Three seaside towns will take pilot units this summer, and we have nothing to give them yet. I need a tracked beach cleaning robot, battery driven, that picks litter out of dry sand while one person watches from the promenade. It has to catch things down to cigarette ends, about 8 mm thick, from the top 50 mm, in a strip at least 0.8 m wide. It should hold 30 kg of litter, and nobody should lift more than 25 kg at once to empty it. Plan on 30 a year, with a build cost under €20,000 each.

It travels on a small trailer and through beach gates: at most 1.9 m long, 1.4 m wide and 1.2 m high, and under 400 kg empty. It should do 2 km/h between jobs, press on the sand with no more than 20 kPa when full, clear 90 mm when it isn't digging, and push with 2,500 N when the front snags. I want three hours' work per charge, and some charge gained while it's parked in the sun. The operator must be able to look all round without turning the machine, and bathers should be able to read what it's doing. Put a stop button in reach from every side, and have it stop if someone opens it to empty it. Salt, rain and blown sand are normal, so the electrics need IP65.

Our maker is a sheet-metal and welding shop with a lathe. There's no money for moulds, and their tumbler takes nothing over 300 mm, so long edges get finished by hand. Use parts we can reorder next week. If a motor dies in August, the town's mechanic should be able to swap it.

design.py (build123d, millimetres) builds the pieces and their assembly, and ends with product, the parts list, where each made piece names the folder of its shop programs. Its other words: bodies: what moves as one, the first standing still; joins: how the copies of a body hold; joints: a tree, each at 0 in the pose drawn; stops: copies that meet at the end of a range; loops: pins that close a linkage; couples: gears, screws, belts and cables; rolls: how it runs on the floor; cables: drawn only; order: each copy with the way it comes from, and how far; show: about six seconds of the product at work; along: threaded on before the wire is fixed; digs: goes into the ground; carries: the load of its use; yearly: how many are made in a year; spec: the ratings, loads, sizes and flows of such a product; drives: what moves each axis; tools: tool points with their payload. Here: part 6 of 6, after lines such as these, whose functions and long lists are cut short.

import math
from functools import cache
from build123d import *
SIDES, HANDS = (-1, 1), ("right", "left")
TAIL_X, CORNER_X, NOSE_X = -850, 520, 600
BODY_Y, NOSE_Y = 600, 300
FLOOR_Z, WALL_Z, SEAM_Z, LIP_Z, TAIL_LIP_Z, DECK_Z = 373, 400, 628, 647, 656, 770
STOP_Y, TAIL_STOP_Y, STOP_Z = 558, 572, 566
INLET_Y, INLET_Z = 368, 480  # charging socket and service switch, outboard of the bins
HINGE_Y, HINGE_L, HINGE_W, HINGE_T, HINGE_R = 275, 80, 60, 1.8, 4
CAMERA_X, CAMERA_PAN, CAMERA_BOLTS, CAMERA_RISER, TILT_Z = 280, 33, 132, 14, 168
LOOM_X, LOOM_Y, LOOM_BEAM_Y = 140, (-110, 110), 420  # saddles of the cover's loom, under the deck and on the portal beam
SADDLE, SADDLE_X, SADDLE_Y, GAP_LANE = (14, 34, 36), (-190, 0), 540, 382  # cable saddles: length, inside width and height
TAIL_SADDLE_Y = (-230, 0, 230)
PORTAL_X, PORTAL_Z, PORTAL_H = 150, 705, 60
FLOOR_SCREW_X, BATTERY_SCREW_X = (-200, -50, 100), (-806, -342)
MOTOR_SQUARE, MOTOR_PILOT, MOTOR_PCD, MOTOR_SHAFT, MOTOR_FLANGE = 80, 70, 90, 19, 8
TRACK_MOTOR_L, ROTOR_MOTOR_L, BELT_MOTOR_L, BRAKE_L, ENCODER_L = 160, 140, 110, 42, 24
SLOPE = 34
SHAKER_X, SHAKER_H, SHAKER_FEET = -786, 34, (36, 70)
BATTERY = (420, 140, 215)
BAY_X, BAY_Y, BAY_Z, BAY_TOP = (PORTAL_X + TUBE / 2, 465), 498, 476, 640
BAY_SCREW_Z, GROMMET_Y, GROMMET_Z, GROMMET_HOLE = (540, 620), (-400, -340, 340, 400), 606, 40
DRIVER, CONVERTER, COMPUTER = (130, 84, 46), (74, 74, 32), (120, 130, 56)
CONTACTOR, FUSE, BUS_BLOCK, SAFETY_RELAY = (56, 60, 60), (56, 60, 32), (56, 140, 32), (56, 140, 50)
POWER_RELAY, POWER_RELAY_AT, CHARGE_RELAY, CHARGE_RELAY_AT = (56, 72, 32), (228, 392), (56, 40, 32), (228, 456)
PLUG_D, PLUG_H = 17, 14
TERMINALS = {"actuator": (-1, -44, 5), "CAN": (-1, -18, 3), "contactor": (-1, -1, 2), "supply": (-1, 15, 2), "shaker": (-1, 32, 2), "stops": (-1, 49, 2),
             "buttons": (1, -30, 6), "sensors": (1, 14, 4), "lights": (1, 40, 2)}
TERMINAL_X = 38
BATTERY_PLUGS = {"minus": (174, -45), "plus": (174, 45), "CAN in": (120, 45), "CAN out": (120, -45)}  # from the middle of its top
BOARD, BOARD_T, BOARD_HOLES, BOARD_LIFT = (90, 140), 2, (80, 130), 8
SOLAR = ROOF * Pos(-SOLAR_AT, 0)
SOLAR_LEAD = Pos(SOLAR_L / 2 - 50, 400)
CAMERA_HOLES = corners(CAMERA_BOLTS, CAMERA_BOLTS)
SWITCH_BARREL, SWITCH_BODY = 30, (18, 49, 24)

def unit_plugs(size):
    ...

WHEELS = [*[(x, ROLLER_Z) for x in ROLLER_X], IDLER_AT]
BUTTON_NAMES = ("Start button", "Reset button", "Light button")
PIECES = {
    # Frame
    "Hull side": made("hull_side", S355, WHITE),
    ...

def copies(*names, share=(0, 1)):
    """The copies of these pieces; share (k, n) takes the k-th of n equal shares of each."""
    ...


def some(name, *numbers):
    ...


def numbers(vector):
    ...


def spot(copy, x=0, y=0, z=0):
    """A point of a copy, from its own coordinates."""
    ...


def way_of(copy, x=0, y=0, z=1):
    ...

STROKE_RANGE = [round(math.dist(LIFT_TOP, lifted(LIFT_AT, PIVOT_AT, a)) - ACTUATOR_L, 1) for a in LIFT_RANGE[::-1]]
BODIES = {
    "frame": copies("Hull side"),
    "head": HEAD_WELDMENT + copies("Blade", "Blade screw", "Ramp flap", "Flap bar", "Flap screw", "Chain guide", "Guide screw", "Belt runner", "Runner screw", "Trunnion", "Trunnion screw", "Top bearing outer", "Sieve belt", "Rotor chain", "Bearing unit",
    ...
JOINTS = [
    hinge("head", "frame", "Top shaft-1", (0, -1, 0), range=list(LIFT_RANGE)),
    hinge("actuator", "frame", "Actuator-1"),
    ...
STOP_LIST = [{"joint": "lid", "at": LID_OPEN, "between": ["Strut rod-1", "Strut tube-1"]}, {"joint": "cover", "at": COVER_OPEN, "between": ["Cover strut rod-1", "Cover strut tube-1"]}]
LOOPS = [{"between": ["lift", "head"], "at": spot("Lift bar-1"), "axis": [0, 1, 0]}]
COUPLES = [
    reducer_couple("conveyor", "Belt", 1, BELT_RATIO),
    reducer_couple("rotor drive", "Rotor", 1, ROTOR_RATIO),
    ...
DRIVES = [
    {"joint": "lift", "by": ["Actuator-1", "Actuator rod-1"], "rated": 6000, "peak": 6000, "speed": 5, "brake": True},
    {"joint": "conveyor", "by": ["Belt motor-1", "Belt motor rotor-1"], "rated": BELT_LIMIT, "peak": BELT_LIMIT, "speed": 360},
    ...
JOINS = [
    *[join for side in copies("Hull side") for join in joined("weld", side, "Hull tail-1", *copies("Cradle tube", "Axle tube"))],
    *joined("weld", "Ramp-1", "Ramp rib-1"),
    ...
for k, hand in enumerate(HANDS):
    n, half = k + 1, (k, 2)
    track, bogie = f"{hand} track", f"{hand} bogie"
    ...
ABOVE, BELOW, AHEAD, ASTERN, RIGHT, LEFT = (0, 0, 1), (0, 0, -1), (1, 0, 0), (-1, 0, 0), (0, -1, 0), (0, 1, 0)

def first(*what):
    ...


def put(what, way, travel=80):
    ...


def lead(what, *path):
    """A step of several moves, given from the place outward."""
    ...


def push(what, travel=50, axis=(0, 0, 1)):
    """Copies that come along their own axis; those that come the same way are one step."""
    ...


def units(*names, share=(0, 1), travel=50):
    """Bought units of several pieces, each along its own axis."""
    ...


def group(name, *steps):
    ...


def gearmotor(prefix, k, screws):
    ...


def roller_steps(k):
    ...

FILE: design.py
def track_steps(k):
    n, half, hand, out = k + 1, (k, 2), HANDS[k], (RIGHT, LEFT)[k]
    own = lambda *names: copies(*names, share=half)
    rollers = [f"@roller {k * len(WHEELS) + w + 1}" for w in range(len(WHEELS))]
    nuts = [copies("Axle nut", share=(k * len(WHEELS) + w, 2 * len(WHEELS))) for w in range(len(WHEELS))]
    rings = [[own(name)[i] for name in ("Sprocket bearing inner", "Sprocket bearing outer")] for i in (0, 1)]
    plates, spacers, inward = own("Bogie plate"), own("Bogie spacer"), [-v for v in out]
    return [
        *[step for w in range(len(WHEELS)) for step in roller_steps(k * len(WHEELS) + w)],
        *group(f"{hand} bogie", first(plates[0]), put(spacers[::2], LEFT), put(rollers[1], LEFT, 170), put(rollers[2], LEFT, 170), put(spacers[1::2], LEFT), put(plates[1], LEFT), push(nuts[1] + nuts[2])),
        *group(f"{hand} idler", first(f"Idler stem-{n}"), put(f"Stem cap-{n}", ASTERN), put(f"Idler fork-{n}", AHEAD), put(f"Tension rod-{n}", ASTERN), *[put(nut, ASTERN) for nut in own("Tension nut")[:2]],
               put(rollers[4], AHEAD), push(nuts[4])),
        *group(f"{hand} track unit", first(f"Track beam-{n}"), put(own("Beam mount"), inward), put(own("Carrier bracket", "Idler guide", "Tension anchor"), ABOVE), push(own("Bogie bush")),
               put(f"Bogie pin-{n}", out, 130), put(rollers[0], BELOW), put(rollers[3], BELOW), push(nuts[0] + nuts[3]), put(f"@{hand} bogie", BELOW, 120), push(own("Bogie screw")),
               put(f"@{hand} idler", AHEAD, 260), put(own("Tension nut")[2], ASTERN),
               *[group(f"{hand} carrier", first(f"Carrier axle-{n}"), put(f"Carrier roller-{n}", out, 110), units("Carrier bearing inner", "Carrier bearing outer", share=half), push(own("Carrier seal")))],
               put(f"@{hand} carrier", ABOVE), push(own("Carrier screw"))),
        *put(f"@{hand} track unit", out), *push(own("Beam bolt")),
        *group(f"{hand} sprocket bearing", first(f"Sprocket shaft-{n}"), put(rings[1], out), push([f"Long key-{2 * n}"], 20), put(f"Sprocket housing-{n}", inward, 180), put(rings[0], inward, 110),
               put(own("Shaft circlip"), inward, 110), push([f"Long key-{2 * n - 1}"], 20)),
        *put(f"@{hand} sprocket bearing", out, 120), *push(own("Shaft seal")),
        *group(f"{hand} gearmotor", gearmotor("Track", n, k)), *put(f"@{hand} gearmotor", inward, 100), *push(own("Housing screw"), 30),
        *group(f"{hand} sprocket", first(f"Sprocket hub-{n}"), put(f"Track sprocket-{n}", inward), push(own("Sprocket screw"))),
        *put(f"@{hand} sprocket", out), *push(own("End washer")), *push(own("End bolt")),
        {"put": [f"Rubber track-{n}"], "in_place": "wound"},  # the endless belt is levered on from the side with the idler run back
    ]


UP_THE_SLOPE, UNDER_THE_SLOPE = way_of("Top shaft-1", 1, 0, 0), (-math.sin(math.radians(SLOPE)), 0, -math.cos(math.radians(SLOPE)))
ORDER = sum([
    # The frame is welded
    first("Hull side-2"), put(copies("Cradle tube", "Axle tube"), RIGHT), put("Hull tail-1", ASTERN), put("Hull side-1", RIGHT), put("Frame rail-1", RIGHT), put("Frame rail-2", LEFT),
    put(copies("Pivot plate"), ABOVE), put(copies("Portal post"), ABOVE), put("Portal beam-1", ABOVE), put(copies("Mast gusset"), AHEAD), put("Mast plate-1", ABOVE), push("Cover switch bracket"),
    put(copies("Portal brace"), ASTERN), put(copies("Rail brace"), AHEAD), put("Fuse shelf-1", ABOVE), put(copies("Tow eye"), ASTERN), push("Strut pad"),
    push("Rivet nut", 20), push(some("Cable saddle", 11, 12) + ["Loom saddle-3"]), push("Cover buffer"),
    track_steps(0), track_steps(1),
    push(copies("Main fuse", "Branch fuse")), push("Fuse screw"),
    # Cradle and chute
    push("Rubber mount"),
    group("cradle", first("Cradle-1"), put("Cradle rib-1", BELOW), push("Knob clinch nut"), put(copies("Shaker", "Shaker rotor"), ABOVE), push("Shaker screw"), push("Shaker nut", 10),
          put("Chute-1", ABOVE), push("Chute screw"), *[lead(nut, way_of(nut, z=12), (5, 0, 16), (90, 0, 0)) for nut in copies("Chute nut")]),
    put("@cradle", ABOVE, 300), push("Cradle nut", 120),
    # The head is built on a bench, and slides in from the front
    group("top shaft", first("Top shaft-1"), push(some("Short key", 1, 2)), push(some("Belt sprocket", 1, 2), 200), push(some("Set screw", 1, 2)), push("Shaft spacer", 160)),
    group("foot shaft", first("Foot shaft-1"), push(some("Short key", 3, 4)), push(some("Belt sprocket", 3, 4), 200), push(some("Set screw", 3, 4))),
    group("rotor shaft", first("Rotor shaft-1"), push(copies("Drive stub", "Idle stub"))),
    group("rotor gearmotor", gearmotor("Rotor", 1, 2), push(["Short key-6"])),
    group("guard", first("Guard band-1"), push("Guard face"), push(copies("Guard tab"), axis=(1, 0, 0)), push("Guard rib", axis=(0, 1, 0))),
    group("head", first("Conveyor rail-2"), put(copies("Rail stay"), RIGHT), put("Conveyor rail-1", RIGHT), put("Head tie-1", RIGHT, 800), push("Chain skirt"), put("Ramp-1", AHEAD, 180), put("Ramp rib-1", BELOW, 120), put(copies("Skirt nose"), AHEAD, 180),
          put("Take-up lug-1", RIGHT), put("Take-up lug-2", LEFT), put("Cheek right-1", RIGHT), put("Cheek left-1", LEFT), put(copies("Funnel right", "Funnel left"), BELOW, 200), push("Torque post"),
          push("Blade"), push("Blade screw"), push("Ramp flap"), push("Flap bar"), push("Flap screw"),
          push(copies("Chain guide"), axis=(0, 0, -1)), push("Guide screw"), push("Belt runner"), push("Runner screw"), push("Take-up nut", 15), push("Take-up bolt", 45),
          put("@top shaft", UP_THE_SLOPE, 120), units("Top bearing inner", "Top bearing outer", travel=150), push("Trunnion", 150), push("Trunnion screw"), push(["Long key-5"]),
          push(copies("Unit bolt")[:4]), put("@foot shaft", UNDER_THE_SLOPE, 120), put("@rotor shaft", RIGHT, 1050),
          units("Bearing unit", "Bearing unit ring", travel=60), push("Unit washer"), push(copies("Unit bolt")[4:]), push(copies("Unit nut")[:4], 25),
          *[lead(nut, way_of(nut, z=19), (0, 0, -150)) for nut in copies("Unit nut")[4:]], push(["Short key-5"]),
          push("Tine comb", 10), push("Comb bar", 10), push("Comb screw", 22),
          [{"put": ["Sieve belt-1"], "in_place": "wound"}],  # belt and chain are closed with connecting links
          push("Bar socket", 20), push("Socket washer"), push("Socket screw"), put("@rotor gearmotor", ABOVE, 150), push(some("Reducer screw", 1, 2, 3, 4)), push("Rotor sprocket"), push(some("Set screw", 5, 6), 15),
          push("Hood cleat"), push("Cleat screw")),
    lead("@head", (90, 0, 0), (100, 0, -60), (600, 0, 0)), push("Pivot bush", 110), push("Bush plate", 110), push("Bush screw"),
    # The electrics are built on the bulkhead
    group("control box", first("Control box-1"), push("Box rim"), push(copies("Standoff"), axis=(0, 0, -1)), push("Cable gland"), push("Gland nut", 15)),
    group("bulkhead", first("Bulkhead-1"), put(copies("Shelf rib"), BELOW), push("Bay clinch nut"), push("Grommet"), put("@control box", ABOVE),
          put(copies("Motor driver", "Converter 24 V", "Converter 12 V", "Solar charger", "Computer", "Contactor", "Bus block", "Safety relay", "Power relay", "Charge relay"), ABOVE), push(copies("Bay screw", "Sealing screw"), 80),
          push("Controller board", 80), push("Board screw", 80), push(copies("Box gasket", "Box spacer")), push("Box lid"), push("Box screw")),
    lead("@bulkhead", (0, 0, -30), (450, 0, 0)), push("Bulkhead screw"),
    group("cover switch", first("Cover switch-1"), put("Switch nut-3", ABOVE)), put("@cover switch", BELOW, 50), put("Switch nut-4", ABOVE),

    # The lift bar goes in from the side, through cheeks, sockets, rails, collars and the actuator's eye
    put(copies("Actuator", "Actuator rod"), (1, 0, 0.3), 300), push("Actuator pin", 60), push("Pin nut"), push("Shaft collar", 20),
    put("Lift bar-1", LEFT, 900), push(some("Set screw", 7, 8, 9, 10), 15),
    group("shelf beam", first("Shelf beam-1"), push("Shelf clinch nut")), put("@shelf beam", AHEAD), push("Shelf screw", 30), put(copies("Shelf hanger"), ABOVE), push("Hanger screw", 30),
    [{"put": ["Rotor chain-1"], "in_place": "wound"}], put("@guard", RIGHT, 100), push("Guard screw"),
    group("hood", first("Hood-1"), push(copies("Edge strip"), axis=(1, 0, 0))), put("@hood", (1, 0, 1), 100), push("Hood screw"),
    # The body is lowered over the frame
    group("tub", first("Nose panel-1"), put("Splash plate-1", ASTERN), put("Side panel right-1", RIGHT), put("Side panel left-1", LEFT), put("Tail panel-1", ASTERN), push("Tail rivet"), push(copies("Side seal", "Nose seal")), push("Tail seal"),
          push(some("Window", 2, 3, 4), axis=(0, 0, -1)), push(some("LED sign", 2, 3, 4), axis=(0, 0, -1)), push(copies("Window screw")[6:]),
          push(copies("Cable saddle")[:10] + copies("Cable saddle")[13:], 30), group("lid switch", first("Lid switch-1"), put("Switch nut-1", ABOVE)), put("@lid switch", BELOW, 50), put("Switch nut-2", ABOVE),
          push("Louvre"), push("Louvre screw"), push("Louvre nut"), units("Headlight", "Headlight halo", "Headlight lens", travel=80), push("Headlight nut", 80), push(copies("Range sensor", "Service switch", "Charge socket"), 60), push("Sensor nut", 60),
          push("Stop guard"), push(copies("Stop button", "Pilot lamp")), *[units(name, f"{name} cap") for name in BUTTON_NAMES],
          *[lead(nut, way_of(nut, z=35), (0, -60 * side, 0), (0, 0, 150)) for nut, side in zip(some("Button nut", 3, 4), SIDES)], push(some("Button nut", 1, 2, 5, 6, 7, 8), 35)),
    put("@tub", ABOVE, 450), push("Strut foot", 300), push("Floor screw"), push("Battery tray", 300), lead("Cable saddle-13", (0, -10, 0), (0, 0, 300)),
    group("belt gearmotor", gearmotor("Belt", 1, 3), put("Torque plate-1", RIGHT), push(some("Reducer screw", 5, 6, 7, 8))),
    lead("@belt gearmotor", (0, 82, 0), (0, 0, 300)), push("Torque screw"),
    *[group(f"{hand} strap", first(f"Battery strap-{k + 1}"), push(copies("Battery pad", share=(k, 2)), axis=(0, 0, -1))) for k, hand in enumerate(HANDS)],
    push("Battery", 300), put("@right strap", ABOVE, 300), lead("@left strap", (0, 12, 0), (0, 0, 300)), push("Battery screw", 30),
    *[group(f"{hand} bin", first(f"Bin-{k + 1}"), push([f"Bin handle-{k + 1}"]), push(copies("Bin screw", share=(k, 2)))) + put(f"@{hand} bin", ABOVE, 500) for k, hand in enumerate(HANDS)],
    push("Bin knob"),
    # Lid and cover are lowered, and slid in under their hinges' leaves
    *[group(f"{hand} hinge", first(f"Fixed leaf-{n}", f"Moving leaf-{n}"), push([f"Hinge pin-{n}"], 110), put(f"Hinge post-{n}", BELOW)) + put(f"@{hand} hinge", ABOVE) for n, hand in enumerate(HANDS, 1)],
    push("Post screw"),
    group("lid", first("Rear lid-1"), push(some("Strut bracket", 1, 2) + copies("Lid side bar"), axis=(0, 0, -1)), put("Lid tail bar-1", BELOW), push("Lid magnet"), push("Solar panel"), push("Solar rivet"), push("Handle"), push("Handle screw"), push(some("Latch keeper", 1, 2, 3, 4)), push(copies("Keeper rivet")[:8]),
          push(some("Strut washer", 3, 4)), put(copies("Strut tube", "Strut rod", share=(0, 2)), LEFT), put(copies("Strut tube", "Strut rod", share=(1, 2)), RIGHT), push(some("Strut pin", 3, 4)), push(some("Strut nut", 3, 4), 20)),
    push(some("Strut washer", 1, 2, 7, 8), 10), lead("@lid", (-HINGE_W / 2, 0, 0), (0, 0, 380)),
    *[lead(f"Strut pin-{k + 1}", (0, 28 * side, 0), (-130, 0, 60), (0, -110 * side, 0), (0, 0, -520)) for k, side in enumerate(SIDES)],
    *[lead(f"Strut nut-{k + 1}", (0, -25 * side, 0), (-130, 0, 0), (0, -35 * side, 0), (0, 0, -460)) for k, side in enumerate(SIDES)],
    group("cover", first("Front cover-1"), push(some("Strut bracket", 3, 4) + copies("Cover side bar", "Cover nose bar"), axis=(0, 0, -1)), push(["Window-1"], axis=(0, 0, -1)), push(["LED sign-1"], axis=(0, 0, -1)), push(copies("Window screw", share=(0, 4))), push(copies("Fin antenna", "Puck antenna", "Receiver")), push("Antenna nut"),
          push(some("Latch keeper", 5, 6)), push(copies("Keeper rivet")[8:]), push(some("Loom saddle", 1, 2)), push("Cover magnet"),
          push("Camera plate"), push(copies("Cable bush", "Camera riser")), put(copies("Camera foot", "Camera body", "Camera pods", "Camera glass"), ABOVE),
          *[lead(f"Camera screw-{k + 1}", (0, 0, 42), (3 * x, 3 * y, 0)) for k, (x, y) in enumerate(CAMERA_HOLES)], push("Camera washer"), push("Camera nut"), push(some("Strut washer", 5, 6)),
          *[put(copies("Cover strut tube", "Cover strut rod", share=(k, 2)), way) for k, way in enumerate((LEFT, RIGHT))], push(some("Strut pin", 5, 6)),
          *[lead(nut, way_of(nut, z=10), (0, 0, -150)) for nut in some("Strut nut", 5, 6)]),
    lead("@cover", (HINGE_W / 2, 0, 0), (0, 0, 250)),
    *[lead(pin, (0, 24 * side, 0), (180, 0, 0), (0, -15 * side, 0), (0, 0, -220), (0, 200 * side, 0)) for pin, side in zip(some("Strut pin", 7, 8), SIDES)],
    push("Hinge rivet"), units("Latch base", "Latch lever"), push("Latch rivet"),
], [])


# ---------------------------------------------------------------- cables

def cable(d, finish, *way):
    """A cable through the corners of its way, bent to about four diameters. A corner is a point on the frame, or (body, point)."""
    bodies, points = zip(*[(p[0], Vector(*p[1])) if isinstance(p[0], str) else ("frame", Vector(*p)) for p in way])
    legs = [b - a for a, b in zip(points, points[1:])]
    through = [[bodies[0], points[0], legs[0]]]
    for k, (before, after) in enumerate(zip(legs, legs[1:]), 1):
        room = min(4 * d, before.length * (0.9 if k == 1 else 0.49), after.length * (0.9 if k == len(legs) - 1 else 0.49))
        through += [[bodies[k], points[k] - before.normalized() * room, before], [bodies[k], points[k] + after.normalized() * room, after]]
    through.append([bodies[-1], points[-1], legs[-1]])
    return {"d": d, "finish": finish, "through": [[body, numbers(point), numbers(leg.normalized())] for body, point, leg in through]}


def moved(point, x=0, y=0, z=0):
    return point[0] + x, point[1] + y, point[2] + z


def raised(point, z):
    """A terminal, and the corner straight above or below it."""
    return [point, (point[0], point[1], z)]


def hop(d, finish, a, b, z, *between):
    """A cable that rises from one plug to height z and comes down on another."""
    return cable(d, finish, *raised(a, z), *[(*p, z) for p in between], *raised(b, z)[::-1])


def plugs_of(copy, size):
    return [spot(copy, x, y, z + PLUG_H) for x, y, z in unit_plugs(size)]


def battery_plug(k, name):
    return spot(f"Battery-{k}", *BATTERY_PLUGS[name], BATTERY[2] + PLUG_H)


def rear_of(copy, depth, reach=30):
    """The terminal at the back of a fitting, and the corner behind it."""
    return [spot(copy, z=-depth), spot(copy, z=-depth - reach)]


def through_grommet(k, dy, dz):
    """The way through the bulkhead, going aft."""
    return [(BAY_X[0] + reach, GROMMET_Y[k] + dy, GROMMET_Z + dz) for reach in (60, -70)]


def from_board(terminal, gland, dy=0):
    """The way from a plug on the board out through a gland."""
    side, y, _ = TERMINALS[terminal]
    return [spot("Controller board-1", side * TERMINAL_X, y, BOARD_T + 3), *[moved(spot(f"Cable gland-{gland}", z=z), y=dy) for z in (-24, 38)]]


def motor_socket(copy, length, reach):
    return [spot(copy, MOTOR_SQUARE / 2 + 14 + x, 0, length - 24) for x in (0, reach)]


def on(body, points):
    return [(body, point) for point in points]


RED, DARK, ORANGE, PALE, YELLOW = "red rubber", "black rubber", "orange rubber", "grey rubber", "yellow rubber"
DRIVERS = [plugs_of(copy, DRIVER) for copy in copies("Motor driver")]  # supply, motor, CAN in, CAN out
CONVERTERS = [plugs_of(copy, CONVERTER) for copy in copies("Converter 24 V", "Converter 12 V", "Solar charger")]  # 48 V, and two of the other voltage
CONTACTORS = [plugs_of(copy, CONTACTOR) for copy in copies("Contactor")]  # in, coil with mirror contact, out
SWITCHED, LIVE = (plugs_of(copy, BUS_BLOCK) for copy in copies("Bus block"))
POWER, CHARGE = plugs_of("Power relay-1", POWER_RELAY), plugs_of("Charge relay-1", CHARGE_RELAY)  # in, two out, coil; socket with pilot, bus
PORTS, RELAY, FUSED, BRANCH = plugs_of("Computer-1", COMPUTER), plugs_of("Safety relay-1", SAFETY_RELAY), plugs_of("Main fuse-1", FUSE), plugs_of("Branch fuse-1", FUSE)
SHELF_Z, OVER_Z, UNDER_DECK, WALL_LANE, TAIL_LANE = FLOOR_Z + 13, 648, DECK_Z - 34, BODY_Y - 24, TAIL_X + 24  # where the looms lie
TRAY_END = BATTERY_SCREW_X[1] + 50


def along_shelf(side, dy, plug):
    """The way from behind the bulkhead, through a side floor's saddles and up to a battery's plug."""
    y = side * (SADDLE_Y + dy)
    return [(55, y, SHELF_Z), (TRAY_END, y, SHELF_Z), (TRAY_END, y, OVER_Z), *raised(plug, OVER_Z)[::-1]]


def into_gap(side, dy, dz, end_x):
    """The way through a side floor's saddles, in past the battery and aft through the saddle on the cross tube."""
    shelf, gap = side * (SADDLE_Y + dy), side * (GAP_LANE + dy / 2)
    return [(x, y, SHELF_Z + dz) for x, y in ((75, shelf), (-245, shelf), (-280, gap), (end_x, gap))]


def switch_terminal(side, name="Lid", z=STOP_Z - 10):
    return raised(spot(f"{name} switch-1", 0, side * 15, -SWITCH_BARREL - SWITCH_BODY[2]), z)


def sign_plug(k, way):
    """A plug on the back of a sign in the walls, and the corner behind it."""
    return [spot(f"LED sign-{k}", 0, way * 200, z) for z in (-16, -40)]


def round_to_tail(side):
    """The way from a side wall's sign through the wall's saddles, and round behind the battery to the tail's sign."""
    return [*[(x, side * WALL_LANE, STOP_Z - 10) for x in (-110, -740)], *[(TAIL_X + 35, side * y, 525) for y in (545, 300)]]


def along_tail(dx, dz):
    """The way through the tail wall's saddles, from right to left."""
    return [(TAIL_LANE + dx, side * (TAIL_SADDLE_Y[-1] + 60), STOP_Z + dz) for side in SIDES]


def to_the_tail(side, plug):
    """The way from a battery's plug aft, and down behind the battery."""
    return [*raised(plug, OVER_Z - 4), (TAIL_LANE + 110, plug[1], OVER_Z - 4), (TAIL_LANE + 40, side * 390, 620)]


def onto_cover(k, across_deck=False):
    """The k-th way of the loom that runs along the hinge line, from the portal beam over a slack bow to the cover's saddles."""
    dx, dz = 7 * (k // 3 - 1), 7 * (k % 3 - 1)
    beam_x, beam_z, deck_z = BAY_X[0] + 20 + dx, PORTAL_Z - PORTAL_H / 2 + dz, DECK_Z - 24 + dz
    deck = [(LOOM_X + dx, y, deck_z) for y in (LOOM_Y[1] + 40, LOOM_Y[not across_deck] - 40)]
    return [*[(beam_x, LOOM_BEAM_Y + y, beam_z) for y in (45, -40)], (beam_x + 35, HINGE_Y, deck_z - 15), *on("cover", deck)]


def up_to_beam(plug):
    """The way from a plug up to the outer side of the saddle on the portal beam."""
    return [*raised(plug, OVER_Z + 12), (BAY_X[0] + 80, LOOM_BEAM_Y + 50, OVER_Z + 20)]


CABLES = [
    # 48 V
    hop(9, RED, battery_plug(1, "plus"), FUSED[0], OVER_Z),
    cable(9, RED, *raised(CONTACTORS[0][0], GROMMET_Z + 7), *through_grommet(0, -6, 7), *raised(FUSED[1], 520)[::-1]),
    hop(9, RED, CONTACTORS[0][2], CONTACTORS[1][0], 596, (470, -460), (470, -360)), hop(9, RED, CONTACTORS[1][2], SWITCHED[3], 596),
    cable(9, DARK, *raised(battery_plug(1, "minus"), OVER_Z + 12), (-560, -GAP_LANE, OVER_Z + 12), *rear_of("Service switch-1", 45, 120)[::-1]),
    cable(9, RED, *rear_of("Service switch-1", 45, 36), (TAIL_X + 81, -INLET_Y, STOP_Z - 10), *along_tail(6, 0), *to_the_tail(1, battery_plug(2, "plus"))[::-1]),
    cable(9, DARK, *raised(SWITCHED[5], 570), (270, -60, 570), (270, 300, GROMMET_Z - 7), *through_grommet(3, -6, -7), *along_shelf(1, 4, battery_plug(2, "minus"))),
    *[hop(11, RED, SWITCHED[k], driver[0], 590) for k, driver in zip((0, 1, 2, 4), DRIVERS)],
    hop(6, RED, FUSED[2], BRANCH[1], 450), hop(6, DARK, SWITCHED[6], LIVE[0], 556),
    cable(6, RED, *raised(LIVE[1], 580), (246, -330, 580), *through_grommet(0, 6, -7), *raised(BRANCH[2], 500)[::-1]),
    hop(8, RED, LIVE[6], POWER[0], 556, (222, 90), (222, 330)), hop(8, RED, LIVE[4], CONVERTERS[2][0], 580),
    *[hop(8, RED, plug, converter[0], 568 - 20 * k, (208, plug[1]), (208, converter[0][1])) for k, (plug, converter) in enumerate(zip(POWER[2:0:-1], CONVERTERS))],
    cable(4, RED, *raised(POWER[3], 600), (470, 300, 600), (520, 60, 540), *rear_of("Start button-1", 30)[::-1]),
    # Charging
    hop(10, RED, LIVE[5], CHARGE[1], 640, (270, 110), (270, 420)),
    cable(10, RED, *raised(CHARGE[0], 570), *through_grommet(3, 7, -5), *into_gap(1, 6, 18, -660), *rear_of("Charge socket-1", 32, 70)[::-1]),
    cable(4, PALE, *raised(CONVERTERS[2][2], 584), (186, 280, 584), (186, -280, 574), (232, -350, 574), *through_grommet(0, -6, -7), *into_gap(-1, 6, 18, -660), *rear_of("Service switch-1", 45, 70)[::-1]),
    cable(6, DARK, *raised(CONVERTERS[2][1], GROMMET_Z + 11), *through_grommet(2, 3, 11), (30, 343, 670), ("lid", (40, 380, 745)), *on("lid", [numbers((SOLAR * SOLAR_LEAD * Pos(0, 0, z)).position) for z in (-35, -10)])),
    # Motors: screened hybrid cables, with phases of 4, 2.5 and 1.5 mm2
    cable(15, ORANGE, *raised(DRIVERS[0][1], GROMMET_Z), *through_grommet(1, -7, 0), *into_gap(-1, -8, 0, -410), *motor_socket("Track motor-1", TRACK_MOTOR_L, 56)[::-1]),
    cable(15, ORANGE, *raised(DRIVERS[3][1], 612), (215, -50, 612), (250, 240, 612), *through_grommet(2, -7, -2), *into_gap(1, -8, 0, -410),
          *motor_socket("Track motor-2", TRACK_MOTOR_L, 56)[::-1]),
    cable(13, ORANGE, *raised(DRIVERS[1][1], GROMMET_Z), *through_grommet(1, 8, 0), (20, -370, 540), *on("head", [(40, -390, 390), *motor_socket("Rotor motor-1", ROTOR_MOTOR_L, 60)[::-1]])),
    cable(10, ORANGE, *raised(DRIVERS[2][1], 626), (200, -70, 626), (235, 260, 626), *through_grommet(2, 8, -3), (50, 400, 660), *on("head", [(-20, 425, 720), *motor_socket("Belt motor-1", BELT_MOTOR_L, 50)[::-1]])),
    cable(6, DARK, *from_board("actuator", 1), (275, 70, 570), (320, 90, 590), *on("actuator", [spot("Actuator-1", 46, y, -52) for y in (70, 26)])),
    cable(5, DARK, *from_board("shaker", 4, -3), (278, 262, 580), *through_grommet(3, 6, 7), *into_gap(1, -12, 18, -770),
          (SHAKER_X, 340, 490), *raised(spot("Shaker-1", z=SHAKER_H + 26), 490)[::-1]),
    # 24 V and 12 V
    cable(6, RED, *from_board("supply", 3), (280, 196, 560), *raised(CONVERTERS[0][2], 560)[::-1]),
    hop(5, RED, CONVERTERS[1][2], PORTS[0], 578),
    cable(5, RED, *up_to_beam(CONVERTERS[0][1]), *onto_cover(3), *on("cover", raised(spot("Camera foot-1", -4, 0, 12), UNDER_DECK)[::-1])),
    cable(5, DARK, *from_board("lights", 6, 3), (484, 400, 554), *rear_of("Headlight-2", 62, 16)[::-1]),
    cable(5, DARK, *rear_of("Headlight-2", 62, 16), (490, 330, 560), (530, 0, 560), (490, -330, 560), *rear_of("Headlight-1", 62, 16)[::-1]),
    # Stop ring: a core for each channel, from the safety relay through the buttons and the switches of lid and front cover and back
    cable(5, YELLOW, *raised(RELAY[5], 590), (490, -40, 590), (450, 500, 590), *rear_of("Stop button-2", 34)[::-1]),
    *[cable(5, YELLOW, *rear_of(f"Stop button-{front}", 34), (380, side * WALL_LANE, STOP_Z), (-720, side * WALL_LANE, STOP_Z), *rear_of(f"Stop button-{front + 2}", 34, 22)[::-1]) for front, side in ((1, -1), (2, 1))],
    cable(5, YELLOW, *rear_of("Stop button-4", 34, 22), *along_tail(-8, -10)[::-1], *switch_terminal(1)[::-1]),
    cable(5, YELLOW, *switch_terminal(-1), *rear_of("Stop button-3", 34, 22)[::-1]),
    cable(5, YELLOW, *raised(RELAY[0], 612), *switch_terminal(1, "Cover", 665)[::-1]),
    cable(5, YELLOW, *switch_terminal(-1, "Cover", 665), (430, -500, 612), *rear_of("Stop button-1", 34)[::-1]),
    *[hop(5, YELLOW, plug, contactor[1], 620 + 8 * k) for k, (plug, contactor) in enumerate(zip(RELAY[1:], CONTACTORS[::-1]))],
    cable(4, RED, *from_board("contactor", 2, 3), (280, 100, 560), (284, -60, 584), *raised(RELAY[4], 584)[::-1]),
    cable(6, RED, *from_board("stops", 4, 3), (284, 200, 578), (284, -70, 574), *raised(RELAY[3], 574)[::-1]),
    cable(4, PALE, *raised(RELAY[6], 570), (510, -40, 540), *rear_of("Reset button-1", 30)[::-1]),
    # Buttons and the RS-485 bus
    cable(6, PALE, *from_board("buttons", 5, -3), *rear_of("Light button-1", 30)[::-1]),
    *[cable(4, PALE, *rear_of(a, 30), *rear_of(b, 30)[::-1]) for a, b in zip(copies("Pilot lamp", *BUTTON_NAMES), copies(*BUTTON_NAMES))],
    cable(5, PALE, *from_board("sensors", 6, -3), *rear_of("Range sensor-2", 34)[::-1]),
    cable(5, PALE, *rear_of("Range sensor-2", 34), (500, 200, 520), (500, -200, 520), *rear_of("Range sensor-1", 34)[::-1]),
    cable(5, PALE, *rear_of("Range sensor-1", 34), (505, -345, 575), (455, -505, 575), *sign_plug(2, 1)[::-1]),
    cable(5, PALE, *sign_plug(2, -1), *round_to_tail(-1), *sign_plug(3, 1)[::-1]),
    cable(5, PALE, *sign_plug(3, -1), *round_to_tail(1)[::-1], *sign_plug(4, 1)[::-1]),
    cable(5, PALE, *from_board("sensors", 5, 3), *up_to_beam((470, 300, 600))[::2], *onto_cover(6), *on("cover", [(250, 120, UNDER_DECK), *[spot("LED sign-1", 0, 200, z) for z in (-60, -16)]])),
    # CAN bus
    cable(4, PALE, *from_board("CAN", 2, -3), (274, 90, 548), (280, -50, 560), *raised(DRIVERS[3][3], 560)[::-1]),
    *[hop(4, PALE, a[3], b[2], 562, moved(a[3], -20, 40)[:2]) for a, b in zip(DRIVERS, DRIVERS[1:])],
    cable(4, PALE, *raised(DRIVERS[0][2], GROMMET_Z + 8), *through_grommet(0, 6, 8), *along_shelf(-1, 11, battery_plug(1, "CAN out"))),
    cable(4, PALE, *to_the_tail(-1, battery_plug(1, "CAN in")), *along_tail(6, 10), *to_the_tail(1, battery_plug(2, "CAN out"))[::-1]),
    cable(4, PALE, *raised(PORTS[5], GROMMET_Z + 8), *through_grommet(3, -6, 8), *along_shelf(1, 12, battery_plug(2, "CAN in"))),
    # Camera and antennas
    cable(6, "blue rubber", *up_to_beam(PORTS[1]), *onto_cover(4), *on("cover", raised(spot("Camera foot-1", 4, 0, 12), UNDER_DECK)[::-1])),
    *[cable(4, DARK, *up_to_beam(PORTS[2 + k]), *onto_cover(k, True), *on("cover", raised(spot(f"{name}-1", z=-14), UNDER_DECK)[::-1])) for k, name in enumerate(("Fin antenna", "Puck antenna", "Receiver"))],
]

product = {
    "name": "Tracked beach cleaning robot",
    "yearly": 30,
    "pieces": PIECES,
    "bodies": BODIES,
    "joins": JOINS,
    "joints": JOINTS,
    "stops": STOP_LIST,
    "loops": LOOPS,
    "couples": COUPLES,
    "drives": DRIVES,
    "rolls": {"along": [1, 0, 0], "wheels": [[name, BODIES[name][0]] for hand in HANDS for name in (f"{hand} rear roller", f"{hand} front roller")], "driven_by": "right rear roller"},
    "digs": copies("Blade", "Blade screw", "Ramp", "Ramp rib", "Tine comb", "Sieve belt", "Cheek right", "Cheek left", "Conveyor rail", "Funnel right", "Funnel left"),
    "tools": [{"on": "Blade-1", "at": spot("Blade-1"), "payload_kg": 10}],
    "carries": [{"on": copies("Bin"), "newtons": 300}],
    # Supply rails
    #   48 V, 100 A: two fused 24 V batteries in series through the service switch; main fuse
    #   48 V, 40 A: branch fuse and bus block 2; solar charger, charge relay and power relay
    #   48 V, 30 A: power relay, closed by the latching start button; both converters. Switched off, the robot draws nothing and still charges
    #   charging socket: dead until the mains charger, which stays ashore, closes the charge relay over the pilot pins
    #   solar charger: its enable loop runs through the service switch's auxiliary contact, so that an open switch leaves every rail dead
    #   48 V switched: two contactors in series and bus block 1; a cable to each driver, 75 A with all at rated load and 160 A at peak
    #   24 V, 15 A: converter; controller board, actuator, shaker, safety relay, contactor coils, lights, signs, range sensors, camera
    #   12 V, 15 A: converter; computer and satellite receiver
    # Drivers and inputs
    #   track motors with 48 V brakes and encoders: drivers 1 and 4, one hybrid cable each; the brakes close when the drivers lose power
    #   rotor and belt motors with Hall sensors: drivers 2 and 3, one hybrid cable each
    #   actuator: its own driver, fed from the board and on its CAN bus; shaker, lights, pilot lamp: the board's MOSFETs
    #   four stop buttons and the switches of lid and front cover: both channels of the safety relay. Two of its contacts feed a contactor coil each, and the third the actuator and shaker;
    #   it closes only on the reset button, and only if both contactors' mirror contacts show them open
    #   push buttons: the board's inputs; the start button's second pole has the computer shut down within the power relay's delay
    #   range sensors and signs: its RS-485 bus; drivers, computer and the batteries' isolated ports: its CAN bus
    #   camera with its pan and tilt motors, and the three antennas: the computer
    "cables": CABLES,
    "order": ORDER,
    "show": [
        {"move": {"lift": STROKE_RANGE[0], "pan": -CAMERA_PAN}, "seconds": 1.2},
        {"move": {"lift": 24, "tilt": -20, "rotor drive": 360, "conveyor": 120}, "seconds": 1.2},
        {"move": {"right track": 360, "left track": 360, "rotor drive": 1800, "conveyor": 720, "shaker": 3600, "pan": 40}, "seconds": 3, "steady": True},
    ],
    "spec": {"grams": 300000, "volts": 48, "watts": 1645, "ip": 65, "run_hours": 2.9, "loads": [{"on": "Blade-1", "newtons": 2500, "way": [-1, 0, 0]}]},
}
